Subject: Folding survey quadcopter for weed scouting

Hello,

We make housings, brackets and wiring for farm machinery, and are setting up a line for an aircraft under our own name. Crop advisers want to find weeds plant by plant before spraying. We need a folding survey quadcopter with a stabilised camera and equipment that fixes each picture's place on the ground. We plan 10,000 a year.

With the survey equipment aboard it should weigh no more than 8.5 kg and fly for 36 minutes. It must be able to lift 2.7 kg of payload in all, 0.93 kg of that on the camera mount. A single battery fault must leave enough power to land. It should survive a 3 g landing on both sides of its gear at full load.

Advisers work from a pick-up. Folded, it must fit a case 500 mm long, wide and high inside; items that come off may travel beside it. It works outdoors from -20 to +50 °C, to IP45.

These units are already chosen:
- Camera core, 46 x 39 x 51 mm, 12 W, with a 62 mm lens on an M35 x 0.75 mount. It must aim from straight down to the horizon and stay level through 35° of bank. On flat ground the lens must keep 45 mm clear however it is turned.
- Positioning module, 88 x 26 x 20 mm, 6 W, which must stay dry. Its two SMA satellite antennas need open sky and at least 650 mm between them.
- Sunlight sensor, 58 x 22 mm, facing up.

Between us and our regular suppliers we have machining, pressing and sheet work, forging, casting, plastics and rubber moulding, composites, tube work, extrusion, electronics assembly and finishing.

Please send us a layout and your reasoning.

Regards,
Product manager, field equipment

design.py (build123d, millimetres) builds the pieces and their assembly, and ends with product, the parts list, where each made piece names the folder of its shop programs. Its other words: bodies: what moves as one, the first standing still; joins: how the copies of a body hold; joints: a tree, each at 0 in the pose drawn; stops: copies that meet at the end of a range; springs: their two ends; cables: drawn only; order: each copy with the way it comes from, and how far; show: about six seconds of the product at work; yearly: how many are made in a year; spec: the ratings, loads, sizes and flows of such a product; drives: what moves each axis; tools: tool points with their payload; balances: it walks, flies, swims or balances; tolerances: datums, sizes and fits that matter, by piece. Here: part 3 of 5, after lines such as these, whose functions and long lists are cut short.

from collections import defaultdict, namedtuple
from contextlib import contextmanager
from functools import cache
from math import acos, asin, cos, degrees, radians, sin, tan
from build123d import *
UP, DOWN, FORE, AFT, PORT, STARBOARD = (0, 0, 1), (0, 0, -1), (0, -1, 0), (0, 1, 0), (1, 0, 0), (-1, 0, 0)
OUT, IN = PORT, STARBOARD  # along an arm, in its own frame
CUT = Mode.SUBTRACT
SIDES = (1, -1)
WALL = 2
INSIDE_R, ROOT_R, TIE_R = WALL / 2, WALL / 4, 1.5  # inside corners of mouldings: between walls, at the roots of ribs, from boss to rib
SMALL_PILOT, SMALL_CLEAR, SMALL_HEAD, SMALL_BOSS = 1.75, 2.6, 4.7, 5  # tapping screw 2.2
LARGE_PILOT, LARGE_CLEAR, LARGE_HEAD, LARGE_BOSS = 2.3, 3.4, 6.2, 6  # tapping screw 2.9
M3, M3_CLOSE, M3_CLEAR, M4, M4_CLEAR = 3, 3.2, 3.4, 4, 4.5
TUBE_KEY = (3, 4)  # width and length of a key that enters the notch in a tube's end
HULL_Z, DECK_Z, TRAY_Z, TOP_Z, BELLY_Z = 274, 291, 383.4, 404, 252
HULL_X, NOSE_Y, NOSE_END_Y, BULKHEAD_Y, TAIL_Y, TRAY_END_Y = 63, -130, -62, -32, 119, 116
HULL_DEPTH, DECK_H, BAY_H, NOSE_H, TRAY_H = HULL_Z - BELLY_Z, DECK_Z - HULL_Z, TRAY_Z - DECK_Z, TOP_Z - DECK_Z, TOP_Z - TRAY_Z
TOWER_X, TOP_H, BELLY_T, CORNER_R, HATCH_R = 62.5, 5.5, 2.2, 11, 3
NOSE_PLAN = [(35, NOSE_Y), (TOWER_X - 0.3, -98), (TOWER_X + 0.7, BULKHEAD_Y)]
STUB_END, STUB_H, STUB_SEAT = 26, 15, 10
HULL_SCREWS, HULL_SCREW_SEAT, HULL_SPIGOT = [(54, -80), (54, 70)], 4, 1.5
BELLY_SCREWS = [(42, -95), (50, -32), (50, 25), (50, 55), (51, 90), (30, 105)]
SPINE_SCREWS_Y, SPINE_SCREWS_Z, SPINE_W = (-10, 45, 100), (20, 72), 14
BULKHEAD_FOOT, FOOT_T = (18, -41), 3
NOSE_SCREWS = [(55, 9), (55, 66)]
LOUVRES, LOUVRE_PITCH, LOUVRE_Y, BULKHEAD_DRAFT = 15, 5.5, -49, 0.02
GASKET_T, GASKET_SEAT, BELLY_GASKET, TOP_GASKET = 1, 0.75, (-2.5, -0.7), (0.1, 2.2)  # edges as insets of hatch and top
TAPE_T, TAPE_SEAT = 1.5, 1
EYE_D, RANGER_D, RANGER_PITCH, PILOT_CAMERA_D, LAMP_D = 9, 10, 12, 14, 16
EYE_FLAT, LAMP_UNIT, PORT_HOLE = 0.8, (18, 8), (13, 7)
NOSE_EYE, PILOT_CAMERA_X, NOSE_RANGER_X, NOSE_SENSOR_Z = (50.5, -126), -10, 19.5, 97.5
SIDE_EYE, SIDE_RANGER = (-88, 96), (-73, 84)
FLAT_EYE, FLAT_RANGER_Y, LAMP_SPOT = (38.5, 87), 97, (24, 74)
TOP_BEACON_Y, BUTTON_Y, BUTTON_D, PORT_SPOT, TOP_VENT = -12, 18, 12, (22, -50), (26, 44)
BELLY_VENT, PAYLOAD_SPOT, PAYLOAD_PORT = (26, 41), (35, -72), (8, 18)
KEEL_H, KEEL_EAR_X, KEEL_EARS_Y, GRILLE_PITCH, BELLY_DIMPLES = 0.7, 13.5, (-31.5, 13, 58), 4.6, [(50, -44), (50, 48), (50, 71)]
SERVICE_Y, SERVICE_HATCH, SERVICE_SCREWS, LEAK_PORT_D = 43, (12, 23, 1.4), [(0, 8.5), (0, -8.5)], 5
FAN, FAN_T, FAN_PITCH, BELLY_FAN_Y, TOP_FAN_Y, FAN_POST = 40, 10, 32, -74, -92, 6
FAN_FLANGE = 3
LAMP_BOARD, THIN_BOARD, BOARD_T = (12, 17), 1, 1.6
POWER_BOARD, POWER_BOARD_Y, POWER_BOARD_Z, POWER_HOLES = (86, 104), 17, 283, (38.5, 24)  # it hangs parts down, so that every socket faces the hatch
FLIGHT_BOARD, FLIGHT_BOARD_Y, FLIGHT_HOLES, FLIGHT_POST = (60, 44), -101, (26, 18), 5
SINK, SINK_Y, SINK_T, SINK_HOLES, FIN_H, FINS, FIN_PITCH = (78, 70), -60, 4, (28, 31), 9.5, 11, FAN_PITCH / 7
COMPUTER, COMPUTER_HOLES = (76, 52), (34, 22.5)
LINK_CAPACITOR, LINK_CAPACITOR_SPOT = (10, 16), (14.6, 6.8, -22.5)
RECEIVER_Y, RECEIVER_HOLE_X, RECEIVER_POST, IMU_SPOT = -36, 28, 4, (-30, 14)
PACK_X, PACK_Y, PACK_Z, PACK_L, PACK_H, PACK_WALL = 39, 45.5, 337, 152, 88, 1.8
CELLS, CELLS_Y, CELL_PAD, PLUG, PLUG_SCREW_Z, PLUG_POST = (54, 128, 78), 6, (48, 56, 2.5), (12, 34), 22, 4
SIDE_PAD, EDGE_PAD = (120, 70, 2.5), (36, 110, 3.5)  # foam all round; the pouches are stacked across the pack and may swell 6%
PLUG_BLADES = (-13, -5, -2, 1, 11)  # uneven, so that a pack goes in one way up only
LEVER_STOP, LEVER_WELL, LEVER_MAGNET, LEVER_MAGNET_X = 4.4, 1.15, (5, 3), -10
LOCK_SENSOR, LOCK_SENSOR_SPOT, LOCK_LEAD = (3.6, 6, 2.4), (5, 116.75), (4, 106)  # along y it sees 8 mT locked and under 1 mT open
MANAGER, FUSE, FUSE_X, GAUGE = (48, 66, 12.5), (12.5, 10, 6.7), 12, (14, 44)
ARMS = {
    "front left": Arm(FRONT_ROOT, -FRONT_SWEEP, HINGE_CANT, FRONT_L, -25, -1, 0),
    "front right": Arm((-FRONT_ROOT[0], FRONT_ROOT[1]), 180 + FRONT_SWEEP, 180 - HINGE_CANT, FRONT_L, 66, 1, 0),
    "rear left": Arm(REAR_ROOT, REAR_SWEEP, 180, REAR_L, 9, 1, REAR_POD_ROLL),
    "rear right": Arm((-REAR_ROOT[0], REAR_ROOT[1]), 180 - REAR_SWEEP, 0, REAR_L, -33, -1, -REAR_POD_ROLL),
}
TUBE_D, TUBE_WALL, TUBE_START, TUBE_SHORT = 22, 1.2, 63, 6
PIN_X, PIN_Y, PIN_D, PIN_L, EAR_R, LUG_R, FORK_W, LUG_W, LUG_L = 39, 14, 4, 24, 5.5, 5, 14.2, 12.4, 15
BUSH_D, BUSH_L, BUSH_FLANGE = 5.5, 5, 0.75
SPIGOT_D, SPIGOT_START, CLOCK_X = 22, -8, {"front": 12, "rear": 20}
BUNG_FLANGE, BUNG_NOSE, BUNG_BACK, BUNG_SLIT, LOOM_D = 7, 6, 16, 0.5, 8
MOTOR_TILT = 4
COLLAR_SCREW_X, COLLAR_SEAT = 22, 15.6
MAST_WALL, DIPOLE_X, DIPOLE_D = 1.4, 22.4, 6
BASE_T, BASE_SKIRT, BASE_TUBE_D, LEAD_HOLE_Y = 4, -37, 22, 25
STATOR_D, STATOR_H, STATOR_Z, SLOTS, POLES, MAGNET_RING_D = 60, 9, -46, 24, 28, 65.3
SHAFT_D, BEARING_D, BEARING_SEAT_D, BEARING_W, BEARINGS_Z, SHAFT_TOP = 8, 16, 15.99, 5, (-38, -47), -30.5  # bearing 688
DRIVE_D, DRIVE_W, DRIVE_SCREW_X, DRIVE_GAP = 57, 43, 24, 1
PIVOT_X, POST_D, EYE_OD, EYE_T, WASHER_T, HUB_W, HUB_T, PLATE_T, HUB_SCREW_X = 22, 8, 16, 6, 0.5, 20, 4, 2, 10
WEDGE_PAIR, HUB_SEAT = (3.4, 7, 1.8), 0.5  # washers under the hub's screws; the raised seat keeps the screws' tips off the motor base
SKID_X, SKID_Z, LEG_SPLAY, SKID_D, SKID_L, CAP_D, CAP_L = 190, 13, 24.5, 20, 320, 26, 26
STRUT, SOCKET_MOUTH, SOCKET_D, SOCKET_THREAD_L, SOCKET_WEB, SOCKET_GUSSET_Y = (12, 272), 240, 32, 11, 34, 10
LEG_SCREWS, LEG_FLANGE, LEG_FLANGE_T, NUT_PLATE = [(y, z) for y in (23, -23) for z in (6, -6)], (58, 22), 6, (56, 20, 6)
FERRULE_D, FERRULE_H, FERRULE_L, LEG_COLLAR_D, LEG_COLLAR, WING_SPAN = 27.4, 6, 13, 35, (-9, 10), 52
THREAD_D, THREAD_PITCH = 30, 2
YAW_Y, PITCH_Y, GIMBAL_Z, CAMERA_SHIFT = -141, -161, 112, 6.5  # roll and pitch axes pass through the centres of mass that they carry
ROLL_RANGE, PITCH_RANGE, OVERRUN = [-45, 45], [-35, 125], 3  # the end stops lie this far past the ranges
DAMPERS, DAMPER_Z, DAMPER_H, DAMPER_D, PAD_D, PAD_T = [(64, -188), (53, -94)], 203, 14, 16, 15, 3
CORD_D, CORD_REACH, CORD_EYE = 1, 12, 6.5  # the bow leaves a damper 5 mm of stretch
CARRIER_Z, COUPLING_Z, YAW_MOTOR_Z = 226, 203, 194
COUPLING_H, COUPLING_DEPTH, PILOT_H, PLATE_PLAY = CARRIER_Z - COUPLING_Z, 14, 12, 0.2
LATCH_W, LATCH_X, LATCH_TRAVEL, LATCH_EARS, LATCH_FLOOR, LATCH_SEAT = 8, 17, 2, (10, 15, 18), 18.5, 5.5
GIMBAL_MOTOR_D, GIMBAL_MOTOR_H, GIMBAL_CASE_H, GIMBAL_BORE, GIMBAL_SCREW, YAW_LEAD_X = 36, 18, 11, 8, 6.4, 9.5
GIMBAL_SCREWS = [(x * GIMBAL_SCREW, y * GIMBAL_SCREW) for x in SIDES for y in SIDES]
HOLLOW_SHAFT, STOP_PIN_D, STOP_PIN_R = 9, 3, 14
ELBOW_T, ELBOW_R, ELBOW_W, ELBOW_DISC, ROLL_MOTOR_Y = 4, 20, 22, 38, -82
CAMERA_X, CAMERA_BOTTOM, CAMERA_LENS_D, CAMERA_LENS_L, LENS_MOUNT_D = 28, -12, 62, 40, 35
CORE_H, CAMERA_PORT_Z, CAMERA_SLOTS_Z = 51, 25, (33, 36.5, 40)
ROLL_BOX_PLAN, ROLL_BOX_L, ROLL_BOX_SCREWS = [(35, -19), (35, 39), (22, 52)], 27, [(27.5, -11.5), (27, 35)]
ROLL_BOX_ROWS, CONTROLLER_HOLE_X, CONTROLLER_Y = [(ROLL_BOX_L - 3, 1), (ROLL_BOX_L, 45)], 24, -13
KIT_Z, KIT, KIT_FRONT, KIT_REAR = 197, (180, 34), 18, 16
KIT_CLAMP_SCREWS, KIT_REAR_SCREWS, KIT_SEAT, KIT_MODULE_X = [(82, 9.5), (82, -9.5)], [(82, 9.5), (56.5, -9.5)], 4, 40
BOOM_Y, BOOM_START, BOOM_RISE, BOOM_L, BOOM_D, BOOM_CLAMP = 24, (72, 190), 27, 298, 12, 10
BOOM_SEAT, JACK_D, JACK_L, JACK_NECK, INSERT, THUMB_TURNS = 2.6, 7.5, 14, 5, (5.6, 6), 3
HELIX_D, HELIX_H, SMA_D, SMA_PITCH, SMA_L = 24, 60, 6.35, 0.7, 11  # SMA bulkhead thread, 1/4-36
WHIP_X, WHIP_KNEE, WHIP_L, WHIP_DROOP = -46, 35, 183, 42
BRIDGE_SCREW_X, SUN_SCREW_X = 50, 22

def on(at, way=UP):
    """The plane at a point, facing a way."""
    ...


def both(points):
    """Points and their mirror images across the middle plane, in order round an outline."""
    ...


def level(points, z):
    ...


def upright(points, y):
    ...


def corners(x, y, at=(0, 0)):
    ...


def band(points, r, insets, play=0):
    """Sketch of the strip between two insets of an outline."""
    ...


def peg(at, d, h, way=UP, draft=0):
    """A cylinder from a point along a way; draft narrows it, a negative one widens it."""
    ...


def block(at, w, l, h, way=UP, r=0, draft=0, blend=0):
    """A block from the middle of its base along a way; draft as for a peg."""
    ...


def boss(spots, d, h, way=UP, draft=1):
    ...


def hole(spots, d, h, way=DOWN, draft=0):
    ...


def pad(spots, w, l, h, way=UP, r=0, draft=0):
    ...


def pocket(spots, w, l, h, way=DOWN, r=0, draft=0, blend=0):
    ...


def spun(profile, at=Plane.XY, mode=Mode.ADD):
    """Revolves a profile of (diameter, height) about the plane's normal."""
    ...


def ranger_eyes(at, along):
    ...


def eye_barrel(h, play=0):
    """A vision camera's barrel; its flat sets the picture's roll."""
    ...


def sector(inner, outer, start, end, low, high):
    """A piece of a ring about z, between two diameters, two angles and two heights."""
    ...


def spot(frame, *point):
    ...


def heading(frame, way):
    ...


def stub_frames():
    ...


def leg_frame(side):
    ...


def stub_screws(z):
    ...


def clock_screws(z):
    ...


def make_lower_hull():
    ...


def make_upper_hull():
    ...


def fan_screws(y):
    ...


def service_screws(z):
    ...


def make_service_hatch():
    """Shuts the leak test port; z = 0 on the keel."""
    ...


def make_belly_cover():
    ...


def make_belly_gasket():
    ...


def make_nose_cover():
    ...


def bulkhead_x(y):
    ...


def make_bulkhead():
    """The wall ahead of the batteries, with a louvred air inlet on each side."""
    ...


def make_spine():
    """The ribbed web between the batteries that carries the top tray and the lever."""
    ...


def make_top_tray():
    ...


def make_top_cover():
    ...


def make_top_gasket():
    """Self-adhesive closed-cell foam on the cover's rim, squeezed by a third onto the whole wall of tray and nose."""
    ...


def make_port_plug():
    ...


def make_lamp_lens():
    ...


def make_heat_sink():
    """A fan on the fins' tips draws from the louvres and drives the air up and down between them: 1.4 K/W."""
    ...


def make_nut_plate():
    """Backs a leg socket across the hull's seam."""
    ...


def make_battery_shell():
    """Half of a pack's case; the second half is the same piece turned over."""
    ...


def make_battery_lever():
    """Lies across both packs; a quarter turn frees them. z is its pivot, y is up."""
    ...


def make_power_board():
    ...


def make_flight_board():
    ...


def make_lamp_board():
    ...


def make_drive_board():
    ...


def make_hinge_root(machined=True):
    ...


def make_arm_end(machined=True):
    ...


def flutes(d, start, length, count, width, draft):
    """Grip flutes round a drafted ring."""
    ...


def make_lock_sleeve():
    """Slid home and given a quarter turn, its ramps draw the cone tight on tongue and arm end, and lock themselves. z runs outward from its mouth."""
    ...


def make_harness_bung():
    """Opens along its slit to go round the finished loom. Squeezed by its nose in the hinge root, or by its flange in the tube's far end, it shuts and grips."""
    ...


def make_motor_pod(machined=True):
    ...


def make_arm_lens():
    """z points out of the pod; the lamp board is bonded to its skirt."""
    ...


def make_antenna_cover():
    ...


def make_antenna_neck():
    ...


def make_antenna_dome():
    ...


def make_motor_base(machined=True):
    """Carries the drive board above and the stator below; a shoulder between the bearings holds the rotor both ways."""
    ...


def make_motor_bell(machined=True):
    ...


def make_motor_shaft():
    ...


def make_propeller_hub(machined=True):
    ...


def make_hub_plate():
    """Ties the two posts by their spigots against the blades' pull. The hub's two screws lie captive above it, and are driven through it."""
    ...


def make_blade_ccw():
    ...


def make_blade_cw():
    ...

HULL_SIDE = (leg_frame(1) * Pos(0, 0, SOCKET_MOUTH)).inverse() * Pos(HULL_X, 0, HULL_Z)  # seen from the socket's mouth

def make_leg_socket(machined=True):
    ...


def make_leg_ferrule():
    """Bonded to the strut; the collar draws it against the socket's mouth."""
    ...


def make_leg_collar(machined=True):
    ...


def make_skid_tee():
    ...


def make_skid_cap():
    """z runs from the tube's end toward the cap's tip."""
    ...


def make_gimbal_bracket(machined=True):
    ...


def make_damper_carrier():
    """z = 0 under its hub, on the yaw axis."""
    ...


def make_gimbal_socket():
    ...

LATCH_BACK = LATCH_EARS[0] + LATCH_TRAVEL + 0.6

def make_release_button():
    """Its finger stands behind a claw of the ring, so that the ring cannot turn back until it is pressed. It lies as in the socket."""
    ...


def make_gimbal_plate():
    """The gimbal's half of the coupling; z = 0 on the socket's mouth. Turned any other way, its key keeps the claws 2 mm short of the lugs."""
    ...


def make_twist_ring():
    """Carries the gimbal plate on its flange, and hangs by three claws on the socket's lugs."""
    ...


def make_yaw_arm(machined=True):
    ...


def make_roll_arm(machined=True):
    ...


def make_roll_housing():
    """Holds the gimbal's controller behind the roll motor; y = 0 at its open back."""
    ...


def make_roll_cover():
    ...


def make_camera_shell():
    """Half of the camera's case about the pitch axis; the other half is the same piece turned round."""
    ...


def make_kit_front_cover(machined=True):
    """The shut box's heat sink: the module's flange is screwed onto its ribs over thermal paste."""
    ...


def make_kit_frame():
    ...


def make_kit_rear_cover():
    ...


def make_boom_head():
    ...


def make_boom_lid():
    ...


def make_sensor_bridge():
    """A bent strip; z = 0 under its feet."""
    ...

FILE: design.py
# ---------------------------------------------------------------- Bought parts


def make_ring(bore, d, h):
    """Tubes, washers, spacers and bearing rings."""
    with BuildPart() as ring:
        spun([(bore, 0), (d, 0), (d, h), (bore, h)])
    return ring.part


def make_tube(d, wall, length, notch=None, cross=None):
    """A tube as it comes cut: notch is a point on the rim of an end; cross is height, diameter and turn of a cross hole."""
    with BuildPart() as tube:
        add(make_ring(d - 2 * wall, d, length))
        if notch:
            pocket([(0, 0, notch[2])], TUBE_KEY[0] + 0.05, 2 * TUBE_KEY[1] + 1, d, (0, notch[1], 0))
        if cross:
            add(Rot(Z=cross[2]) * peg((-d, 0, cross[0]), cross[1], 2 * d, PORT), mode=CUT)
    return tube.part


def make_slab(w, l, h, bore=0):
    with BuildPart() as slab:
        pad([(0, 0, 0)], w, l, h, r=min(2, w / 4))
        if bore:
            hole([(0, 0, h)], bore, h)
    return slab.part


def hexagon(z, flats, h, mode=Mode.ADD):
    with BuildSketch(Plane.XY.offset(z)) as sketch:
        RegularPolygon(flats / 2, 6, major_radius=False)
    extrude(sketch.sketch, h, mode=mode)


def make_tapping_screw(d, length):
    head, high = 1.9 * d, 0.83 * d
    with BuildPart() as screw:
        spun([(0, -length), (0.2 * d, -length), (d, 0.8 * d - length), (d, 0), (head, 0), (head, 0.58 * high), (0.66 * head, high), (0, high)])
        pocket([(0, 0, high)], d, 0.25 * d, high / 2)
        pocket([(0, 0, high)], 0.25 * d, d, high / 2)
    return screw.part


def make_button_screw(d, length):
    head, high = 1.9 * d, 0.55 * d
    with BuildPart() as screw:
        spun([(0, -length), (d - 0.7, -length), (d, 0.35 - length), (d, 0), (head, 0), (head, 0.15 * high), (0.91 * head, 0.4 * high), (0.46 * head, high), (0, high)])
        hexagon(0.36 * high, (d + 1) / 2, high, CUT)
    return screw.part


def make_thumb_screw():
    with BuildPart() as screw:
        spun([(0, -12), (3.2, -12), (4, -11.6), (4, 0), (16, 0), (16, 3), (15, 3.5), (0, 3.5)])
        flutes(16.4, 0, 4, 20, 1.2, 0)
    return screw.part


def make_nut(d, flats, h):
    with BuildPart() as nut:
        hexagon(0, flats, h)
        hole([(0, 0, h)], d, h)
    return nut.part


def make_hinge_pin():
    """z = 0 under its head."""
    with BuildPart() as pin:
        spun([(0, 1.4), (4.5, 1.4), (6.5, 0.6), (6.5, 0), (PIN_D, 0), (PIN_D, 0.6 - PIN_L), (PIN_D - 0.4, -PIN_L), (0, -PIN_L)])
        hole([(0, 0, -PIN_L)], M3, 8, UP)
        hexagon(0.2, 2, 2, CUT)
    return pin.part


def make_hinge_bush():
    """Sprung tight on the pin, so that a folded arm stays where it is put."""
    bore = PIN_D - 0.03
    with BuildPart() as bush:
        spun([(bore + 0.6, BUSH_FLANGE), (8.7, BUSH_FLANGE), (9.5, 0.35), (9.5, 0), (BUSH_D, 0), (BUSH_D, -BUSH_L), (bore + 0.6, -BUSH_L), (bore, 0.3 - BUSH_L), (bore, 0.45)])
    return bush.part


def make_circlip():
    with BuildPart() as clip:
        spun([(7.6, 0), (10.6, 0), (10.6, 0.8), (7.6, 0.8)])
        boss([(5.25, y, 0) for y in (1.95, -1.95)], 2.8, 0.8, UP, 0)
        hole([(5.25, y, 0) for y in (1.95, -1.95)], 1.2, 1, UP)
        pocket([(5, 0, 0)], 5, 0.8, 1, UP)
    return clip.part


def make_wave_spring(bore, d, leaves, t=0.2):
    """Curved leaves, crest to crest, each 0.7 high; drawn a tenth or two into what they press."""
    with BuildPart() as spring:
        for k in range(leaves):
            middle, rise = 0.35 + 0.58 * k, (0.35 - t / 2) * (-1) ** k
            with BuildSketch(Plane.XZ):
                with BuildLine():
                    ThreePointArc((-d / 2 - 0.2, middle - 1.15 * rise), (0, middle + rise), (d / 2 + 0.2, middle - 1.15 * rise))
                trace(line_width=t)
            extrude(amount=d, both=True)
        spun([(bore, -1), (d, -1), (d, leaves), (bore, leaves)], mode=Mode.INTERSECT)
    return spring.part


def make_nose_seal():
    """Foam tape along the nose cover's foot and up both its rear edges."""
    with BuildPart() as seal:
        extrude(band(both(NOSE_PLAN), CORNER_R, (0.2, 0.2 + WALL)), NOSE_H, UP)
        split(bisect_by=on((0, NOSE_END_Y, 0), FORE))
        pocket([(0, NOSE_END_Y - TAPE_T - 50, TAPE_T)], 3 * TOWER_X, 100, NOSE_H, UP)
    return seal.part


def make_plug_seal():
    with BuildPart() as seal:
        pad([(0, 0, 0)], PLUG[0] + 6, PLUG[1] + 6, 2.3, r=3)
        pocket([(0, 0, 0)], *PLUG, 3, UP, 1)
    return seal.part


def make_grommet():
    with BuildPart() as grommet:
        spun([(3.4, 1.5), (11, 1.5), (11, 0), (8, 0), (8, -BELLY_T), (11, -BELLY_T), (10, -BELLY_T - 1.5), (3.4, -BELLY_T - 1.5)])
    return grommet.part


def make_stator():
    with BuildPart() as stator:
        with BuildSketch():
            Circle(STATOR_D / 2)
            Circle(BASE_TUBE_D / 2 + 0.02, mode=CUT)
            with PolarLocations(STATOR_D / 2 - 4, SLOTS, 180 / SLOTS):
                Rectangle(10, 1, mode=CUT)
        extrude(amount=STATOR_H)
        with BuildSketch(Plane.XY.offset(-1.8)), PolarLocations(STATOR_D / 2 - 6.5, SLOTS):  # end turns
            Rectangle(9, 4)
        extrude(amount=STATOR_H + 3.6)
    return stator.part


def make_magnet_ring():
    with BuildPart() as ring:
        with BuildSketch():
            Circle(MAGNET_RING_D / 2)
            Circle(STATOR_D / 2 + 0.3, mode=CUT)
            with PolarLocations(STATOR_D / 2 + 0.5, POLES):
                Rectangle(2.2, 1.2, mode=CUT)
        extrude(amount=STATOR_H)
    return ring.part


def make_fan():
    with BuildPart() as fan:
        pad([(0, 0, 0)], FAN, FAN, FAN_FLANGE, r=3.5)
        boss([(0, 0, 0)], FAN - 0.4, FAN_T, UP, 0)
        hole([(0, 0, 0)], FAN - 2.4, FAN_T, UP)
        boss([(0, 0, 0)], 20, FAN_T - 0.5, UP, 0)
        pad([(0, 0, 0)], FAN - 1, 3, 1.5)
        add([Rot(Z=360 * k / 7) * Pos(9, 0, 5.6) * Rot(X=38) * block((0, 0, 0), 9, 0.8, 8.8, PORT) for k in range(7)])
        hole(level(corners(FAN_PITCH / 2, FAN_PITCH / 2), 0), LARGE_CLEAR, FAN_FLANGE, UP)
    return fan.part


def make_vision_camera():
    """Each sensor looks along z, with z = 0 on the shoulder behind its barrel."""
    with BuildPart() as camera:
        spun([(0, -7), (13, -7), (13, 0), (EYE_D, 0), (EYE_D, 3.4), (EYE_D - 2, 3.4), (4, 2.4), (0, 2.9)])
        add(peg((0, 0, 0), EYE_D + 1, 4) - eye_barrel(4), mode=CUT)
    return camera.part


def make_ranger():
    with BuildPart() as ranger:
        pad([(0, 0, 0)], 24, 11.5, 6, DOWN, 2)
        boss(ranger_eyes((0, 0, 0), PORT), RANGER_D, 3.6, UP, 0)
    return ranger.part


def make_pilot_camera():
    with BuildPart() as camera:
        spun([(0, -14), (19, -14), (19, 0), (PILOT_CAMERA_D, 0), (PILOT_CAMERA_D, 1.6), (9, 2.8), (0, 3.4)])
    return camera.part


def make_module(size, h, holes, d, flange=2):
    """A shielded electronic module on its mounting flange."""
    with BuildPart() as module:
        pad([(0, 0, 0)], *size, flange, r=2)
        pad([(0, 0, 0)], 2 * max(x for x, _ in holes) - 9, size[1] - 3, h, r=1.5)
        hole(level(holes, 0), d, flange, UP)
    return module.part


def make_power_button():
    with BuildPart() as button:
        spun([(0, -14), (BUTTON_D, -14), (BUTTON_D, 0), (15, 0), (14, 1.4), (9.6, 1.4), (9.6, 0.8), (9, 0.8), (9, 1.6), (0, 1.6)])
    return button.part


def make_usb_socket():
    with BuildPart() as socket:
        pad([(0, 0, 0)], 18, 12, 8, DOWN, 2)
        pocket([(0, 0, 0)], 8.34, 2.56, 6.2, r=1.2)  # USB-C receptacle
    return socket.part


def make_sensor_plug():
    with BuildPart() as plug:
        pad([(0, 0, 0)], 17, 12, 5.5, r=3, draft=3)
        pad([(0, 0, 0)], 12.6, 6.6, WALL, DOWN, 2.5)
        pad([(0, 0, 0)], 8.36, 2.58, WALL + 6, DOWN, 1.2)
    return plug.part


def make_battery_plug():
    """z points aft from the flange's seat."""
    with BuildPart() as plug:
        pad([(0, 0, 0)], PLUG[0], 2 * PLUG_SCREW_Z + 6, 2, DOWN, 2)
        pad([(0, 0, -3)], *PLUG, PLUG_POST + WALL + 4, r=1)
        pad([(0, y, 0) for y in PLUG_BLADES], 6, 1, 15)
        hole([(0, side * PLUG_SCREW_Z, 0) for side in SIDES], SMALL_CLEAR + 0.2, 2)
    return plug.part


def make_battery_manager():
    """Protection, balancing and heater circuit with the pack's socket; z points aft from the socket's face."""
    with BuildPart() as manager:
        pad([(0, 0, 0)], *PLUG, 4, r=1)
        pad([(0, 0, 3)], *MANAGER, r=3)
        pocket([(0, y, 0) for y in PLUG_BLADES], 6.6, 1.4, 9, UP)
    return manager.part


def make_charge_gauge():
    """z = 0 on its face."""
    with BuildPart() as gauge:
        pad([(0, 0, 0)], *GAUGE, 3.6, DOWN, 3)
        pad([(0, 12, 0)], 7, 7, 0.25, r=2)
        pocket([(0, y, 0) for y in (2, -3, -8, -13)], 3, 1.2, 0.4)
        hole([(0, -18, 0)], 3, 1)  # the pack breathes through a membrane here
    return gauge.part


def make_lamp_unit():
    """It shines along z; z = 0 on its face."""
    d, h = LAMP_UNIT
    with BuildPart() as lamp:
        boss([(0, 0, 0)], d, h, DOWN, 0)
        pad([(0, 0, 0)], 5, 5, 1.2)
        pocket([(x, 0, -h) for x in (-5.4, -1.8, 1.8, 5.4)], 2, d, h - 3, UP)
    return lamp.part


def make_payload_port():
    """z = 0 on the belly cover's inner face."""
    w, l = PAYLOAD_PORT
    with BuildPart() as port:
        pad([(0, 0, 0)], w + 4, l + 4, 5, r=4)
        pad([(0, 0, 0)], w, l, BELLY_T, DOWN, 3)
        pocket([(0, 0, -BELLY_T)], w - 3, l - 3, 6, UP, 1.5)
    return port.part


def make_payload_plug():
    w, l = PAYLOAD_PORT
    with BuildPart() as plug:
        pad([(0, 0, 0)], w + 1, l + 2, 6, DOWN, 4, 5)
        pad([(0, 0, 0)], w - 2.98, l - 2.98, 5.5, UP, 1.5)
    return plug.part

def make_damper():
    with BuildPart() as damper:
        with BuildSketch(Plane.XZ):
            with BuildLine():
                Polyline((5.5, 1.5), (5.5, 0), (0, 0), (0, DAMPER_H), (5.5, DAMPER_H), (5.5, DAMPER_H - 1.5))
                ThreePointArc((5.5, 1.5), (DAMPER_D / 2, DAMPER_H / 2), (5.5, DAMPER_H - 1.5))
            make_face()
        revolve(axis=Axis.Z)
        hole([(0, 0, 6), (0, 0, DAMPER_H)], M3, 6)
    return damper.part


def make_damper_cord():
    """Held by its eyes under a damper's two screws, it bows past the rubber. x points outward; z = 0 under the carrier's pad."""
    high = DAMPER_H + 2 * PAD_T
    with BuildPart() as cord:
        extrude(Plane.XZ * band(corners(CORD_REACH, high / 2 + CORD_D, (0, high / 2)), 3, (0, CORD_D)), CORD_D / 2, both=True)
        split(bisect_by=on((2.5, 0, 0), PORT))
        boss([(0, 0, high)], CORD_EYE, CORD_D, UP, 0)
        boss([(0, 0, 0)], CORD_EYE, CORD_D, DOWN, 0)
        hole([(0, 0, high + CORD_D)], M3_CLOSE, high + 2 * CORD_D)
    return cord.part


def make_gimbal_motor_case(turn=None):
    """With a range, a groove in it ends the travel of the output's stop pin."""
    with BuildPart() as case:
        spun([(12.1, 0), (GIMBAL_MOTOR_D - 1, 0), (GIMBAL_MOTOR_D, 0.5), (GIMBAL_MOTOR_D, GIMBAL_CASE_H), (12.1, GIMBAL_CASE_H)])
        hole(level(GIMBAL_SCREWS, 0), M3, 5, UP)
        if turn:
            more, width = OVERRUN + degrees(asin(STOP_PIN_D / 2 / STOP_PIN_R)), STOP_PIN_D + 0.6
            add(sector(2 * STOP_PIN_R - width, 2 * STOP_PIN_R + width, turn[0] - more, turn[1] + more, GIMBAL_CASE_H - 3, GIMBAL_CASE_H), mode=CUT)
    return case.part


def make_gimbal_motor_output(stop_pin=False):
    with BuildPart() as output:
        spun([(HOLLOW_SHAFT, 0.5), (12, 0.5), (12, GIMBAL_CASE_H + 0.1), (GIMBAL_MOTOR_D - 1, GIMBAL_CASE_H + 0.1), (GIMBAL_MOTOR_D, GIMBAL_CASE_H + 0.6),
              (GIMBAL_MOTOR_D, GIMBAL_MOTOR_H - 0.5), (GIMBAL_MOTOR_D - 1, GIMBAL_MOTOR_H), (HOLLOW_SHAFT, GIMBAL_MOTOR_H)])
        hole(level(GIMBAL_SCREWS, GIMBAL_MOTOR_H), M3, 5)
        if stop_pin:
            boss([(STOP_PIN_R, 0, GIMBAL_CASE_H + 0.1)], STOP_PIN_D, 2.7, DOWN, 0)
    return output.part


def jack_nose(play=0):
    """The flat lets a boom in one way up only; turned wrong, it stays out of the thumb screw's reach."""
    return peg((0, 0, 0), JACK_D + play, JACK_L + 5 * play) - block(((JACK_D + play) / 2 - 1.2, 0, 0), JACK_D, 3 * JACK_L, JACK_D, PORT)


def make_boom_jack():
    """z = 0 on the wall's face, where the tube ends; its square neck lies in the wall."""
    with BuildPart() as jack:
        add(jack_nose())
        chamfer(jack.faces().sort_by(Axis.Z)[-1].edges(), 0.8)
        pad([(0, 0, 0)], JACK_NECK, JACK_NECK, WALL + 0.2, DOWN)
        pad([(0, 0, -WALL - 0.2)], JACK_D, JACK_D, 4, DOWN, 1)
    return jack.part


def make_boom_connector():
    with BuildPart() as plug:
        add(make_ring(1.6, BOOM_D - 2.05, JACK_L + 4))
        add(jack_nose(0.1), mode=CUT)
    return plug.part


def make_blanking_plug():
    with BuildPart() as plug:
        spun([(0, 0.8), (9, 0.8), (10, 0), (GIMBAL_BORE - 0.7, 0), (GIMBAL_BORE - 0.7, -WALL), (0, -WALL)])
    return plug.part


def make_camera_core():
    with BuildPart() as core:
        pad([(1, 0, CAMERA_BOTTOM + 3)], 46, 39, CORE_H, r=2)
        pocket([(CAMERA_X - 4, 0, CAMERA_PORT_Z)], 8.34, 2.56, 6.2, STARBOARD, 1.2)  # USB-C receptacle
        pocket([(6 - CAMERA_X, 0, CAMERA_PORT_Z)], 11.4, 1.2, 15, PORT)  # microSD slot
        hole([(0, 0, CAMERA_BOTTOM + 3)], LENS_MOUNT_D, 8, UP)
        hole([(CAMERA_X - 4, y, z) for y, z in GIMBAL_SCREWS], M3, 5, STARBOARD)
    return core.part


def make_camera_lens():
    """z = 0 on the mount's flange; it looks down."""
    d, tip = CAMERA_LENS_D, -CAMERA_LENS_L - 3
    with BuildPart() as lens:
        spun([(0, 5), (LENS_MOUNT_D, 5), (LENS_MOUNT_D, 0), (39, 0), (39, -3.5), (d - 8, -3.5), (d - 6, -9), (d - 1, -12), (d - 1, -14), (d, -14.5), (d, -30),
              (d - 2, -31), (d - 2, -34), (d - 6, -36), (d - 7, tip), (d - 11, tip), (d - 16, tip + 4), (24, tip + 2), (0, tip + 1.4)])
        flutes(d + 0.4, -29, 13, 48, 1.8, 0)
    return lens.part


def make_helix_antenna():
    with BuildPart() as antenna:
        spun([(0, -SMA_L), (SMA_D, -SMA_L), (SMA_D, 0), (HELIX_D + 2, 0), (HELIX_D + 2, 12), (HELIX_D, 14), (HELIX_D - 0.5, HELIX_H - 1.5), (HELIX_D - 3, HELIX_H), (0, HELIX_H)])
    return antenna.part


def make_whip_antenna():
    with BuildPart() as antenna:
        spun([(0, SMA_L), (SMA_D, SMA_L), (SMA_D, 0), (9, 0), (9, -4), (11, -6), (11, -24), (8, -27), (8, -WHIP_KNEE), (0, -WHIP_KNEE)])
        spun([(0, -6), (8, -6), (10, -4), (9.5, 55), (6.5, 80), (5, 110), (4.4, WHIP_L - 1), (3, WHIP_L), (0, WHIP_L)], Pos(0, 0, -WHIP_KNEE) * Rot(Y=90 + WHIP_DROOP))
    return antenna.part


def make_sun_sensor():
    with BuildPart() as sensor:
        pad([(0, 0, 0)], 58, 22, 5, r=4, draft=10)
        boss([(x, 0, 5) for x in (-12, 0, 12)], 8, 0.6, UP, 40)
        hole(both([(SUN_SCREW_X, 0, 0)]), M3, 5, UP)
    return sensor.part


# ---------------------------------------------------------------- Parts list

NYLON, BLEND, CASTING = "PA6-GF30", "PC-ABS", "aluminium A380"
GREY, BLACK, PAINT = "#3b3e44 plastic", "#17181a plastic", "#34373c paint"
pieces, makers = {}, {}


def made(name, maker, material, finish, **more):
    makers[name] = maker
    pieces[name] = {"folder": maker.__name__.removeprefix("make_"), "material": material, "finish": finish, **more}


def bought(name, sold_as, maker, *sizes, **more):
    makers[name] = lambda: maker(*sizes)
    pieces[name] = {"bought": sold_as, **more}


def unit(name, sold_as, grams, maker, *sizes, finish=BLACK, **more):
    bought(name, sold_as, maker, *sizes, grams=grams, finish=finish, **more)


def thread(d, pitch, start, way, length, male=False):
    return {"male": male, "d": d, "pitch": pitch, "from": tuple(start), "to": tuple(Vector(start) + Vector(way) * length)}


def tapped(spots, way, depth=5):
    return [thread(M3, 0.5, at, way, depth) for at in spots]


def carbon_tube(name, d, wall, length, *cuts):
    grams, sold_as = round(3.14 * (d - wall) * wall * length * 0.00155), f"carbon fibre tube {d} x {wall}, roll-wrapped, {length} long"
    if cuts:
        sold_as += f", notched, and cross-drilled at {cuts[1][2]} deg"
    unit(name, sold_as, grams, make_tube, d, wall, length, *cuts, material="carbon fibre", finish="#222326 plastic")


def cable_bush(name, bore, d, length):
    grams = round(0.785 * (d * d - bore * bore) * length * 0.00115, 2)
    unit(name, f"silicone cable grommet {bore} x {d} x {length}", grams, make_ring, bore, d, length, finish="black rubber", material="silicone rubber")


def vent_mesh(name, size, maker, *sizes):
    unit(name, f"self-adhesive water-repellent vent mesh {size}", 0.2, maker, *sizes, 0.3, material="polyester")


made("Lower hull", make_lower_hull, NYLON, GREY)
made("Upper hull", make_upper_hull, NYLON, GREY)
made("Belly cover", make_belly_cover, BLEND, GREY)
made("Service hatch", make_service_hatch, BLEND, GREY)
made("Nose cover", make_nose_cover, BLEND, GREY)
made("Bulkhead", make_bulkhead, NYLON + " V0", BLACK)
made("Spine", make_spine, NYLON, GREY)
made("Top tray", make_top_tray, BLEND, GREY)
made("Top cover", make_top_cover, BLEND, GREY)
made("Belly gasket", make_belly_gasket, "silicone", "black rubber")
made("Top gasket", make_top_gasket, "foam", "black rubber")
made("Port plug", make_port_plug, "silicone", "black rubber")
made("Lamp lens", make_lamp_lens, "PC", "clear")
made("Heat sink", make_heat_sink, "aluminium 6063-T6", "black anodised")
made("Nut plate", make_nut_plate, "aluminium 6061-T6", "anodised aluminium")
made("Battery shell", make_battery_shell, BLEND + " V0", "#33363b plastic")
made("Battery lever", make_battery_lever, NYLON, BLACK)
made("Power board", make_power_board, "FR4", "green")
made("Flight control board", make_flight_board, "FR4", "green")
made("Motor drive board", make_drive_board, "FR4", "green")
made("Lamp board", make_lamp_board, "FR4", "white")
made("Hinge root", make_hinge_root, CASTING, PAINT)
made("Arm end", make_arm_end, CASTING, PAINT)
made("Lock sleeve", make_lock_sleeve, NYLON, BLACK)
made("Harness bung", make_harness_bung, "silicone", "black rubber")
made("Motor pod", make_motor_pod, NYLON, "#2b2d31 plastic")
made("Front arm lens", make_arm_lens, "PC", "#f0203c plastic")
made("Rear arm lens", make_arm_lens, "PC", "#4a4d52 plastic")
made("Antenna cover", make_antenna_cover, "ASA", "#2b2d31 plastic")
made("Antenna neck", make_antenna_neck, "ASA", "#2b2d31 plastic")
made("Antenna dome", make_antenna_dome, "ASA", "#2b2d31 plastic")
made("Motor base", make_motor_base, CASTING, PAINT)
made("Motor bell", make_motor_bell, CASTING, "black paint")
made("Motor shaft", make_motor_shaft, "stainless steel 420", "stainless steel")
made("Propeller hub", make_propeller_hub, CASTING, "black paint")
made("Hub plate", make_hub_plate, "aluminium 5052-H32", "black anodised")
made("Propeller blade CCW", make_blade_ccw, NYLON, "#26272a plastic")
made("Propeller blade CW", make_blade_cw, NYLON, "#26272a plastic")
made("Leg socket", make_leg_socket, CASTING, PAINT, threads=[thread(THREAD_D, THREAD_PITCH, (0, 0, 0), UP, SOCKET_THREAD_L, True)])
made("Leg ferrule", make_leg_ferrule, NYLON, BLACK)
made("Leg collar", make_leg_collar, NYLON, BLACK, threads=[thread(THREAD_D, THREAD_PITCH, (0, 0, LEG_COLLAR[1]), DOWN, LEG_COLLAR[1] + 2)])
made("Skid tee", make_skid_tee, NYLON, BLACK)
made("Skid cap", make_skid_cap, "rubber EPDM", "black rubber")
made("Gimbal bracket", make_gimbal_bracket, CASTING, PAINT)
made("Damper carrier", make_damper_carrier, CASTING, PAINT)
made("Gimbal socket", make_gimbal_socket, "aluminium 6061-T6", "black anodised")
made("Release button", make_release_button, NYLON, BLACK)
made("Gimbal plate", make_gimbal_plate, CASTING, "black paint")
made("Twist ring", make_twist_ring, NYLON, "#0e2a20 plastic")
made("Yaw arm", make_yaw_arm, CASTING, "black paint")
made("Roll arm", make_roll_arm, CASTING, "black paint")
made("Roll housing", make_roll_housing, NYLON, BLACK)
made("Roll cover", make_roll_cover, NYLON, BLACK)
made("Camera shell", make_camera_shell, NYLON, "#26272a plastic")
made("Kit front cover", make_kit_front_cover, CASTING, "black paint")
made("Kit frame", make_kit_frame, NYLON, BLACK)
made("Kit rear cover", make_kit_rear_cover, NYLON, BLACK)
made("Boom head", make_boom_head, "ASA", "#2b2d31 plastic")
made("Boom lid", make_boom_lid, "ASA", "#2b2d31 plastic")
made("Sensor bridge", make_sensor_bridge, "aluminium 5052-H32", "black anodised")

for d, length in ((2.2, 6.5), (2.2, 9.5), (2.2, 19), (2.9, 9.5), (2.9, 13)):
    bought(f"Tapping screw {d}x{length}", f"TAPPING {d}x{length}", make_tapping_screw, d, length, finish="blackened stainless steel")
for d, length in ((M3, 6), (M3, 8), (M3, 12), (M3, 16), (M4, 8), (M4, 16)):
    bought(f"Screw M{d}x{length}, thread lock", f"ISO7380 M{d}x{length}", make_button_screw, d, length, finish="blackened stainless steel")
SHORT, SMALL, LONG, LARGE, LARGE_LONG, M3X6, M3X8, M3X12, M3X16, M4X8, M4X16 = list(pieces)[-11:]
bought("Screw M3x10", "ISO7380 M3x10", make_button_screw, M3, 10, finish="blackened stainless steel")  # undone at each packing, so without thread lock
unit("Wedge washers", "pair of wedge-locking washers for M3, 3.4 x 7 x 1.8, stainless", 0.4, make_ring, *WEDGE_PAIR, finish="stainless steel", material="stainless steel 316")
unit("Hinge pin", f"ground binding post {PIN_D} x {PIN_L}, tapped M3, A2", 2.3, make_hinge_pin, finish="stainless steel", material="stainless steel 304",
     threads=tapped([(0, 0, -PIN_L)], UP, 8))
bought("Bearing outer ring", "BEARING 688", make_ring, 10.7, BEARING_D, BEARING_W)  # the sealed kind, 688-2RS
bought("Bearing inner ring", "BEARING 688", make_ring, SHAFT_D, 10.6, BEARING_W)
SPRING = {"finish": "stainless steel", "material": "stainless spring steel", "flexible": True}
unit("Lever spring", "crest-to-crest wave spring 7 x 10, 4 free, 30 N at 1.7", 0.2, make_wave_spring, 7, 10, 3, **SPRING)
LATCH_SPRING_L = LATCH_BACK - LATCH_SEAT
unit("Release spring", "compression spring 0.4 x 3.6, 10 free, 1.2 N/mm", 0.1, make_ring, 2.8, 3.6, LATCH_SPRING_L, finish="stainless steel", material="stainless spring steel")
unit("Blade spring", "curved spring washer 8.4 x 14 x 0.3, 1.1 free, 20 N at 0.6", 0.23, make_wave_spring, POST_D + 0.4, 14, 1, 0.3, **SPRING)
unit("Lever washer", "large washer 3.2 x 12 x 1, A2", 0.8, make_ring, 3.2, 12, 1, finish="stainless steel", material="stainless steel 304")
unit("Bearing spring", "curved spring washer 8.2 x 10.6 x 0.25, 1.0 free, 10 N at 0.6", 0.07, make_wave_spring, SHAFT_D + 0.2, 10.6, 1, 0.25, **SPRING)
unit("Shaft circlip", "shaft circlip DIN 471 8 x 0.8, groove 7.6 x 0.9", 0.2, make_circlip, **SPRING)
unit("Hinge bush", "flanged friction bush 4 x 5.5 x 5, polymer on a spring steel tolerance ring, 0.5 N m", 0.3, make_hinge_bush, material="acetal (POM)")
unit("Blade washer", "nylon friction washer 9 x 14 x 0.5", 0.06, make_ring, POST_D + 2 * ROOT_R, 14, WASHER_T, finish="white plastic", material="PA6")
unit("Sleeve stop", "nylon spacer ring 22.1 x 28.5 x 2.5", 0.7, make_ring, TUBE_D + 0.1, 28.5, 2.5, material="PA6")
unit("Thumb screw", "knurled thumb screw DIN 653 M4x12, A2, with nylon patch", 6, make_thumb_screw, finish="blackened stainless steel", threads=[thread(4, 0.7, (0, 0, 0), DOWN, 12, True)])
unit("Thumb screw insert", "heat-set brass insert M4 x 6", 0.7, make_ring, M4, *INSERT, finish="brass", material="brass", threads=[thread(M4, 0.7, (0, 0, 0), UP, INSERT[1])])
unit("Antenna nut", "SMA panel nut 1/4-36", 0.5, make_nut, SMA_D, 8, 2, finish="brass", threads=[thread(SMA_D, SMA_PITCH, (0, 0, 0), UP, 2)])
unit("Grommet", "rubber grommet for an 8 mm hole, grips a 3.4 mm cable", 0.3, make_grommet, finish="black rubber", material="rubber EPDM")
cable_bush("Hinge cable bush", 11.6, 14.2, STUB_END - SPIGOT_START - BUNG_NOSE + 1)  # passes an XT30 plug
cable_bush("Motor cable bush", 4.6, 7, BASE_T)
cable_bush("Mount cable bush", 4.6, GIMBAL_BORE + 0.3, COUPLING_H - COUPLING_DEPTH + PAD_T)
cable_bush("Yaw cable bush", 2, 3.8, ELBOW_T)
cable_bush("Slip ring bush", 4.8, HOLLOW_SHAFT + 0.3, 3)
cable_bush("Housing cable bush", 3.2, GIMBAL_BORE - 0.7, WALL)
unit("Blanking plug", "rubber blanking plug for a 7 mm hole", 0.2, make_blanking_plug, finish="black rubber", material="rubber EPDM")
cable_bush("Elbow cable bush", 6.4, GIMBAL_BORE + 0.3, ELBOW_T)
vent_mesh("Louvre mesh", "23 x 84", make_slab, 23, 84)
vent_mesh("Exhaust mesh", "28 x 16", make_slab, 28, 16)
vent_mesh("Fan mesh", "38 round", make_ring, 0, FAN - 2)
vent_mesh("Camera mesh", "34 x 12", make_slab, 34, 12)
for arm_name, sizes in ARMS.items():
    carbon_tube(f"{arm_name.capitalize()} arm tube", TUBE_D, TUBE_WALL, sizes.length - TUBE_START - TUBE_SHORT, (0, TUBE_D / 2, 0),
                (sizes.length - TUBE_START - COLLAR_SCREW_X, M3 + 0.05, (sizes.roll - sizes.cant) % 180))
carbon_tube("Leg strut", TUBE_D, 1, STRUT[1] - STRUT[0])
carbon_tube("Skid tube", SKID_D, 1, SKID_L)
carbon_tube("Boom tube", BOOM_D, 1, BOOM_L, (0, BOOM_D / 2, BOOM_L), (BOOM_CLAMP, M4 + 0.1, 90))
MOTOR = "frameless brushless outrunner motor 6009, 130 KV, 24 slots, 28 poles, 52.8 V, 0.7 N m, 1.4 N m peak"
unit("Motor stator", MOTOR, 128, make_stator, finish="copper", material="copper on silicon steel")
unit("Motor magnet ring", MOTOR, 36, make_magnet_ring, finish="nickel", material="neodymium magnets in a steel ring")
unit("Thermal pad", "silicone thermal pad 38 x 40 x 1.25, 3 W/mK", 3, make_slab, 38, 40, 1.25 * DRIVE_GAP, BEARING_D + 1, finish="#7f93b0 plastic", material="silicone")
unit("Link capacitor", "hybrid polymer capacitor 120 uF 80 V, 4.5 A ripple, radial 10 x 16", 2, make_ring, 0, *LINK_CAPACITOR, finish="aluminium")
unit("Link antenna", "sleeve dipole antenna 2.4 and 5.8 GHz", 4, make_ring, 1.5, DIPOLE_D, 58, finish="brass")
unit("RTK antenna", "multi-band GNSS antenna element with 2.4 GHz link antenna", 24, make_ring, 6, 34, 30, finish="copper")
unit("Battery cells", "lithium polymer battery 12S, 46.2 V, 5.935 Ah, 274 Wh, with heater foil and thermistor", 1170, make_slab, *CELLS, finish="aluminium")
unit("Cell pad", "self-adhesive foam pad 48 x 56 x 2.5", 1, make_slab, *CELL_PAD, material="foam")
unit("Cell side pad", "self-adhesive foam pad 120 x 70 x 2.5", 2, make_slab, *SIDE_PAD, material="foam")
unit("Cell edge pad", "self-adhesive foam pad 36 x 110 x 3.5", 1.4, make_slab, *EDGE_PAD, material="foam")
unit("Battery manager", "12S protection and balancing module 52.8 V 60 A, two-way back-to-back MOSFET output with soft start, blade socket", 60, make_battery_manager)
unit("Pack fuse", "high-current fuse 80 A 75 V, 12.5 x 10 x 6.7", 2, make_slab, *FUSE)
unit("Lock sensor", "potted Hall switch 3.3 V, 3.5 mT, senses square to its face", 0.2, make_slab, *LOCK_SENSOR)
unit("Lever magnet", "neodymium disc magnet 5 x 3, N42", 0.45, make_ring, 0, *LEVER_MAGNET, finish="nickel")
unit("Plug seal", "self-adhesive closed-cell foam frame 18 x 40 x 2.3", 0.2, make_plug_seal, material="foam")
unit("Nose seal", "self-adhesive closed-cell foam tape 2 x 1.5", 0.3, make_nose_seal, material="foam")
unit("Sealing washer", "nylon sealing washer 2.2 x 4.5 x 0.5", 0.01, make_ring, 2.2, 4.5, WASHER_T, material="PA6")
unit("Large sealing washer", "nylon sealing washer 2.9 x 6 x 0.5", 0.01, make_ring, 2.9, 6, WASHER_T, material="PA6")
unit("Coupling cushion", "closed-cell silicone foam washer 22 x 27.6 x 3", 0.3, make_ring, 22, 27.6, 3, material="foam")
unit("Button nut", "panel nut M12 x 0.75", 1, make_nut, BUTTON_D, 14, 2, finish="brass", threads=[thread(BUTTON_D, 0.75, (0, 0, 0), UP, 2)])
unit("Charge gauge", "sealed key and four-LED gauge module 3.3 V, with vent membrane", 4, make_charge_gauge)
unit("Battery plug", "five-blade power connector 60 V 60 A", 12, make_battery_plug)
unit("Fan", "axial fan 40 x 40 x 10, 12 V 1 W, IP55", 14, make_fan)
unit("Lamp unit", "white LED lamp module 12 V 1.5 W, 200 lm in 60 deg, with driver and finned aluminium body", 3.5, make_lamp_unit, finish="aluminium")
unit("Payload port", "sealed keyed panel socket, 12 ways, 3 A a way, with pigtail", 3, make_payload_port)
unit("Payload plug", "sealed keyed latching plug, 12 ways, 3 A a way", 3, make_payload_plug)
unit("Vision camera", "global-shutter vision camera module 3.3 V", 3, make_vision_camera, finish="#06070c plastic")
unit("Infrared ranger", "twin-window infrared time-of-flight sensor module 3.3 V, 8 m", 4, make_ranger, finish="#1c060c plastic")
unit("Pilot camera", "FPV camera module 960p, 145 deg, 5 V", 9, make_pilot_camera, finish="#06070c plastic")
unit("Vision computer", "shielded vision and radio link computer module 12 V 18 W, with Ethernet and fan socket", 85, make_module, COMPUTER, 10, corners(*COMPUTER_HOLES), M3_CLEAR, finish="aluminium")
unit("RTK receiver", "dual-antenna RTK receiver module 5 V 2 W", 26, make_module, (64, 36), 7, both([(RECEIVER_HOLE_X, 0)]), SMALL_CLEAR, finish="aluminium")
unit("Inertial module", "weighted dual IMU, barometer and compass module 5 V", 55, make_slab, 34, 30, 14, finish="aluminium")
unit("Isolator pad", "self-adhesive vibration isolating foam pad 34 x 30 x 4", 1, make_slab, 34, 30, 4, material="foam")
unit("Power button", "sealed push button 12 mm, 24 V 0.1 A", 5, make_power_button, threads=[thread(BUTTON_D, 0.75, (0, 0, 0), DOWN, 14, True)])
unit("Service socket", "sealed USB-C socket 24 V 4 A", 3, make_usb_socket)
unit("Sensor plug", "sealed right-angle USB-C plug", 3, make_sensor_plug)
unit("Boom jack", "keyed push-on coaxial panel jack, right-angle, 50 ohm", 5, make_boom_jack, finish="brass")
unit("Boom connector", "keyed push-on coaxial plug, 50 ohm", 6, make_boom_connector, finish="brass")
unit("Damper", "rubber ball damper 16 x 14, two tapped M3 inserts", 4, make_damper, finish="black rubber", material="silicone rubber",
     threads=[*tapped([(0, 0, 0)], UP, 6), *tapped([(0, 0, DAMPER_H)], DOWN, 6)])
unit("Damper cord", "stainless steel wire rope 1 mm with two crimped M3 eyes, 400 N", 0.7, make_damper_cord, finish="stainless steel", material="stainless steel 304", flexible=True)
CONTACTS_H = (COUPLING_Z + COUPLING_DEPTH - YAW_MOTOR_Z - ELBOW_T) / 2
unit("Coupling contacts", "spring contact block, 20 ways, 17 V 4 A", 2, make_ring, 3.1, 11, CONTACTS_H, finish="brass", material="brass")
GIMBAL_MOTOR = "direct-drive brushless gimbal motor 36 x 18, 12 V, 0.12 N m, with paired bearings, magnetic encoder and hollow shaft"
for motor, turn in (("Gimbal motor", None), ("Roll motor", ROLL_RANGE), ("Pitch motor", sorted(-angle for angle in PITCH_RANGE))):
    sold_as = GIMBAL_MOTOR + (f", end stops {turn[1] - turn[0] + 2 * OVERRUN} deg apart" if turn else "")
    unit(f"{motor} case", sold_as, 32, make_gimbal_motor_case, turn, finish="black anodised", threads=tapped(level(GIMBAL_SCREWS, 0), UP))
    unit(f"{motor} output", sold_as, 20, make_gimbal_motor_output, bool(turn), finish="black anodised", threads=tapped(level(GIMBAL_SCREWS, GIMBAL_MOTOR_H), DOWN))
SLIP_RING = "capsule slip ring 7.9 mm, 18 ways, 2 A, for 100 Mbit/s Ethernet"
unit("Slip ring stator", SLIP_RING, 2, make_ring, 5.1, 7.9, 15)
unit("Slip ring rotor", SLIP_RING, 1, make_ring, 0, 5, 18)
unit("Camera core", "65 megapixel global-shutter camera core 12 V 12 W, with recorder, microSD slot, USB-C, Ethernet and exposure mark", 150, make_camera_core, finish="aluminium",
     threads=[*tapped([(CAMERA_X - 4, y, z) for y, z in GIMBAL_SCREWS], STARBOARD), thread(LENS_MOUNT_D, 0.75, (0, 0, CAMERA_BOTTOM + 3), UP, 8)])  # TFL mount
unit("Camera lens", "survey lens 27 mm, TFL mount M35 x 0.75", 150, make_camera_lens, finish="black anodised", threads=[thread(LENS_MOUNT_D, 0.75, (0, 0, 0), UP, 5, True)])
unit("Camera gyro", "potted six-axis gyro and accelerometer module 5 V, CAN", 5, make_slab, 30, 26, 3.4, finish="aluminium")
unit("Gimbal controller", "three-axis gimbal controller and motor driver module 12 V 3 A", 18, make_module, (54, 30), 7, both([(CONTROLLER_HOLE_X, 0)]), SMALL_CLEAR, finish="green")
unit("Georeferencing module", "dual-antenna GNSS and inertial module with radio modem 12 V 6 W", 75, make_module, (88, 26), 20, both([(KIT_MODULE_X, 0)]), SMALL_CLEAR, finish="aluminium")
unit("Helix antenna", "helical GNSS antenna, SMA bulkhead", 24, make_helix_antenna, threads=[thread(SMA_D, SMA_PITCH, (0, 0, 0), DOWN, SMA_L, True)])
unit("Whip antenna", "hinged 900 MHz whip antenna, SMA bulkhead", 22, make_whip_antenna, threads=[thread(SMA_D, SMA_PITCH, (0, 0, 0), UP, SMA_L, True)])
unit("Sunlight sensor", "incident light sensor 5 V", 16, make_sun_sensor, threads=tapped(both([(SUN_SCREW_X, 0, 0)]), UP))


# ---------------------------------------------------------------- Where each copy goes, and in what order

places, bodies, joins, order = defaultdict(list), defaultdict(list, airframe=[]), [], []
joints, stops, springs, drives = [], [], [], []
open_steps, open_body = [order], ["airframe"]


def put(piece, frame, side=UP, travel=30, together=False, **joined):
    """Fits a copy, which comes from a side of its own frame; joined names what it is glued, pressed or clamped to."""
    places[piece].append(frame)
    copy = f"{piece}-{len(places[piece])}"
    bodies[open_body[-1]].append(copy)
    if together:
        open_steps[-1][-1]["put"].append(copy)
    else:
        open_steps[-1].append({"put": [copy], **({"from": heading(frame, side), "travel": travel} if open_steps[-1] else {})})
    for how, others in joined.items():
        joins.extend([copy, other, how] for other in ([others] if isinstance(others, str) else others))
    return copy


def twisted(frame, axis, angle):
    """What was just fitted is a bayonet: it leaves its place by this turn first."""
    open_steps[-1][-1]["turn"] = {"at": spot(frame, 0, 0, 0), "axis": heading(frame, axis), "angle": angle}


def facing(at, way=UP):
    return on(at, way).location


def fasten(screw, spots, side, frame=Location()):
    """Screws at spots of a frame, with their heads to one side."""
    return [put(screw, frame * facing(at, side), travel=22, together=k > 0) for k, at in enumerate(spots)]


def fasten_sealed(screw, washer, spots, side, frame):
    fasten(washer, spots, side, frame)
    fasten(screw, [Vector(at) + Vector(side) * WASHER_T for at in spots], side, frame)


@contextmanager
def group(name, side, travel):
    """What is built aside and then fitted as one."""
    open_steps.append([])
    yield
    steps = open_steps.pop()
    order.append({"group": name, "steps": steps})
    open_steps[-1].append({"put": ["@" + name], "from": side, "travel": travel})


@contextmanager
def moving(body):
    open_body.append(body)
    yield
    open_body.pop()


def joint(name, kind, base, frame, axis=UP, **more):
    """A joint at a frame's origin that moves the body of its own name."""
    joints.append({"name": name, "type": kind, "on": base, "moves": name, "at": spot(frame, 0, 0, 0), "axis": heading(frame, axis), **more})


HULL, DECK, TOP, BELLY = (Pos(0, 0, z) for z in (HULL_Z, DECK_Z, TOP_Z, BELLY_Z))
POWER_FRAME, COUPLING = Pos(0, POWER_BOARD_Y, POWER_BOARD_Z) * Rot(Y=180), Pos(0, YAW_Y, COUPLING_Z)
SINK_FRAME, YAW, CAMERA = Pos(0, SINK_Y, PACK_Z), Pos(0, YAW_Y), Pos(CAMERA_SHIFT, PITCH_Y, GIMBAL_Z)
ROLL_BOX, KIT_FRAME = Pos(0, ROLL_MOTOR_Y + ELBOW_T + ROLL_BOX_L, GIMBAL_Z), Pos(0, 0, KIT_Z)


def hinge_frame(name):
    return HULL * stub_frames()[name] * Rot(X=ARMS[name].cant)


def motor_frame(name):
    return HULL * stub_frames()[name] * Pos(ARMS[name].length, 0) * Rot(X=ARMS[name].roll) * Rot(Y=-MOTOR_TILT)


def fit_lamp(frame, cover):
    lens = put("Lamp lens", frame, DOWN, glue=cover)
    put("Lamp unit", frame * Pos(0, 0, -1.6), DOWN, glue=lens)


def fit_flat_sensors(z, way, cover, beacon_y):
    for at in level([*both([LAMP_SPOT]), (0, beacon_y)], z):
        fit_lamp(facing(at, way), cover)
    for at in level(both([FLAT_EYE]), z):
        put("Vision camera", facing(at, way), DOWN, glue=cover)
    put("Infrared ranger", facing((0, FLAT_RANGER_Y, z), way), DOWN, glue=cover)


def fit_cooling(y, vent, z, way, cover):
    """A fan and the meshes behind the openings, on a cover's inner face."""
    for at in level(both([vent]), z):
        put("Exhaust mesh", facing(at, way), glue=cover)
    put("Fan mesh", facing((0, y, z), way), glue=cover)
    put("Fan", facing((0, y, z + FAN_POST * way[2]), way))
    fasten(LARGE, level(fan_screws(y), z + (FAN_POST + FAN_FLANGE) * way[2]), way)


def build_hull():
    """The seams of hull, spine, bulkhead and tray are never opened in service: they are screwed over adhesive sealant."""
    lower = put("Lower hull", HULL)
    roots = [put("Hinge root", hinge_frame(name), heading(Rot(X=-arm.cant), UP), glue=lower) for name, arm in ARMS.items()]
    fasten(M3X8, clock_screws(-STUB_H), DOWN, HULL)
    for name, root in zip(ARMS, roots):
        put("Hinge cable bush", hinge_frame(name) * facing((SPIGOT_START + BUNG_NOSE, 0, 0), OUT), UP, 75, press=root)
    turned = [HULL * Rot(Z=90 - 90 * side) for side in SIDES]
    plates = [put("Nut plate", frame * Pos(HULL_X - WALL, 0), glue=lower) for frame in turned]
    with group("deck", UP, 40):
        upper = put("Upper hull", HULL, glue=[*roots, *plates, lower])
        spine = put("Spine", DECK, glue=upper)
        put("Lock sensor", facing((*LOCK_SENSOR_SPOT, PACK_Z), FORE), PORT, glue=spine)
        fasten(LARGE, [(0, y, -WALL) for y in SPINE_SCREWS_Y], DOWN, DECK)
    fasten(LONG, stub_screws(-STUB_SEAT), DOWN, HULL)
    fasten_sealed(LARGE_LONG, "Large sealing washer", level(both(HULL_SCREWS), HULL_SCREW_SEAT), UP, HULL)
    for side, frame in zip(SIDES, turned):
        put("Leg socket", leg_frame(side) * Pos(0, 0, SOCKET_MOUTH), heading(HULL_SIDE, PORT))
        fasten(M4X16, [(HULL_X + LEG_FLANGE_T, y, z) for y, z in LEG_SCREWS], PORT, frame)
    put("Power board", POWER_FRAME, UP, 40)
    fasten(SHORT, level(corners(*POWER_HOLES), BOARD_T), UP, POWER_FRAME)

def close_belly():
    """With tower and arms on, the looms get their bungs and every lead is plugged in through the hatch."""
    for k, frame in enumerate(stub_frames().values(), 1):
        put("Harness bung", HULL * frame * facing((SPIGOT_START - BUNG_FLANGE, 0, 0), OUT), DOWN, 8, press=f"Hinge root-{k}")
    with group("belly", DOWN, 40):
        belly = put("Belly cover", BELLY)
        fit_flat_sensors(BELLY_Z, DOWN, belly, LAMP_SPOT[1])
        fit_cooling(BELLY_FAN_Y, BELLY_VENT, BELLY_Z, UP, belly)
        put("Belly gasket", BELLY * Pos(0, 0, -GASKET_SEAT))
        put("Service hatch", BELLY * Pos(0, SERVICE_Y, -BELLY_T - KEEL_H), DOWN)
        fasten(SHORT, service_screws(-BELLY_T - KEEL_H - SERVICE_HATCH[2]), DOWN, BELLY)
        ports = {at: put("Payload port", BELLY * Pos(*at), glue=belly) for at in both([PAYLOAD_SPOT])}
    fasten(SHORT, level(both(BELLY_SCREWS), 0.8 - BELLY_T), DOWN, BELLY)
    for at, port in ports.items():
        put("Payload plug", BELLY * Pos(*at, -BELLY_T), DOWN, 10, press=port)  # plugged in


def build_tower():
    with group("bulkhead", UP, 100):
        wall = put("Bulkhead", DECK, glue="Upper hull-1")
        for side in SIDES:
            at, inward = (side * (bulkhead_x(LOUVRE_Y) - WALL), LOUVRE_Y, BAY_H / 2), (-side, -BULKHEAD_DRAFT, 0)
            put("Louvre mesh", DECK * Plane(at, (side * BULKHEAD_DRAFT, -1, 0), inward).location, OUT, glue=wall)
    fasten(LARGE, level(both([BULKHEAD_FOOT]), FOOT_T), UP, DECK)
    fasten(LARGE, [(0, BULKHEAD_Y - WALL, z) for z in SPINE_SCREWS_Z], FORE, DECK)
    for side in SIDES:
        seat = facing((side * PACK_X, BULKHEAD_Y - WALL - PLUG_POST, PACK_Z), AFT)
        put("Battery plug", seat, DOWN)
        fasten(SHORT, [(0, k * PLUG_SCREW_Z, -2) for k in SIDES], DOWN, seat)
        put("Plug seal", facing((side * PACK_X, BULKHEAD_Y, PACK_Z), AFT), glue=wall)
    with group("heat sink", FORE, 30):
        put("Heat sink", SINK_FRAME)
        put("Fan", SINK_FRAME * facing((0, FIN_H, 0), AFT))
        fasten(M3X16, upright(fan_screws(0), FIN_H + FAN_FLANGE), AFT, SINK_FRAME)
    fasten(LARGE_LONG, upright(corners(*SINK_HOLES), -SINK_T), FORE, SINK_FRAME)
    put("Vision computer", SINK_FRAME * facing((0, -SINK_T, 0), FORE))
    fasten(M3X6, upright(corners(*COMPUTER_HOLES), -SINK_T - 2), FORE, SINK_FRAME)
    put("Flight control board", DECK * Pos(0, FLIGHT_BOARD_Y, FLIGHT_POST))
    fasten(SHORT, level(corners(*FLIGHT_HOLES, (0, FLIGHT_BOARD_Y)), FLIGHT_POST + BOARD_T), UP, DECK)
    with group("nose", FORE, 80):
        nose = put("Nose cover", DECK)
        put("Nose seal", DECK, (0, 0.6, -0.8), glue=nose)
        put("Pilot camera", DECK * facing((PILOT_CAMERA_X, NOSE_Y - 4, NOSE_SENSOR_Z), FORE), DOWN, glue=nose)
        put("Infrared ranger", DECK * facing((NOSE_RANGER_X, NOSE_Y + WALL, NOSE_SENSOR_Z), FORE) * Rot(Z=90), DOWN, glue=nose)
        for side in SIDES:
            inner, way = side * (TOWER_X - WALL - 0.3), (side, 0, 0)
            put("Vision camera", DECK * facing((side * NOSE_EYE[0], NOSE_EYE[1] + WALL, NOSE_SENSOR_Z), FORE), DOWN, glue=nose)
            put("Vision camera", DECK * facing((inner, *SIDE_EYE), way), DOWN, glue=nose)
            put("Infrared ranger", DECK * facing((inner, *SIDE_RANGER), way) * Rot(Z=90), DOWN, glue=nose)
    fasten_sealed(SMALL, "Sealing washer", upright(both(NOSE_SCREWS), NOSE_END_Y + WALL), AFT, DECK)
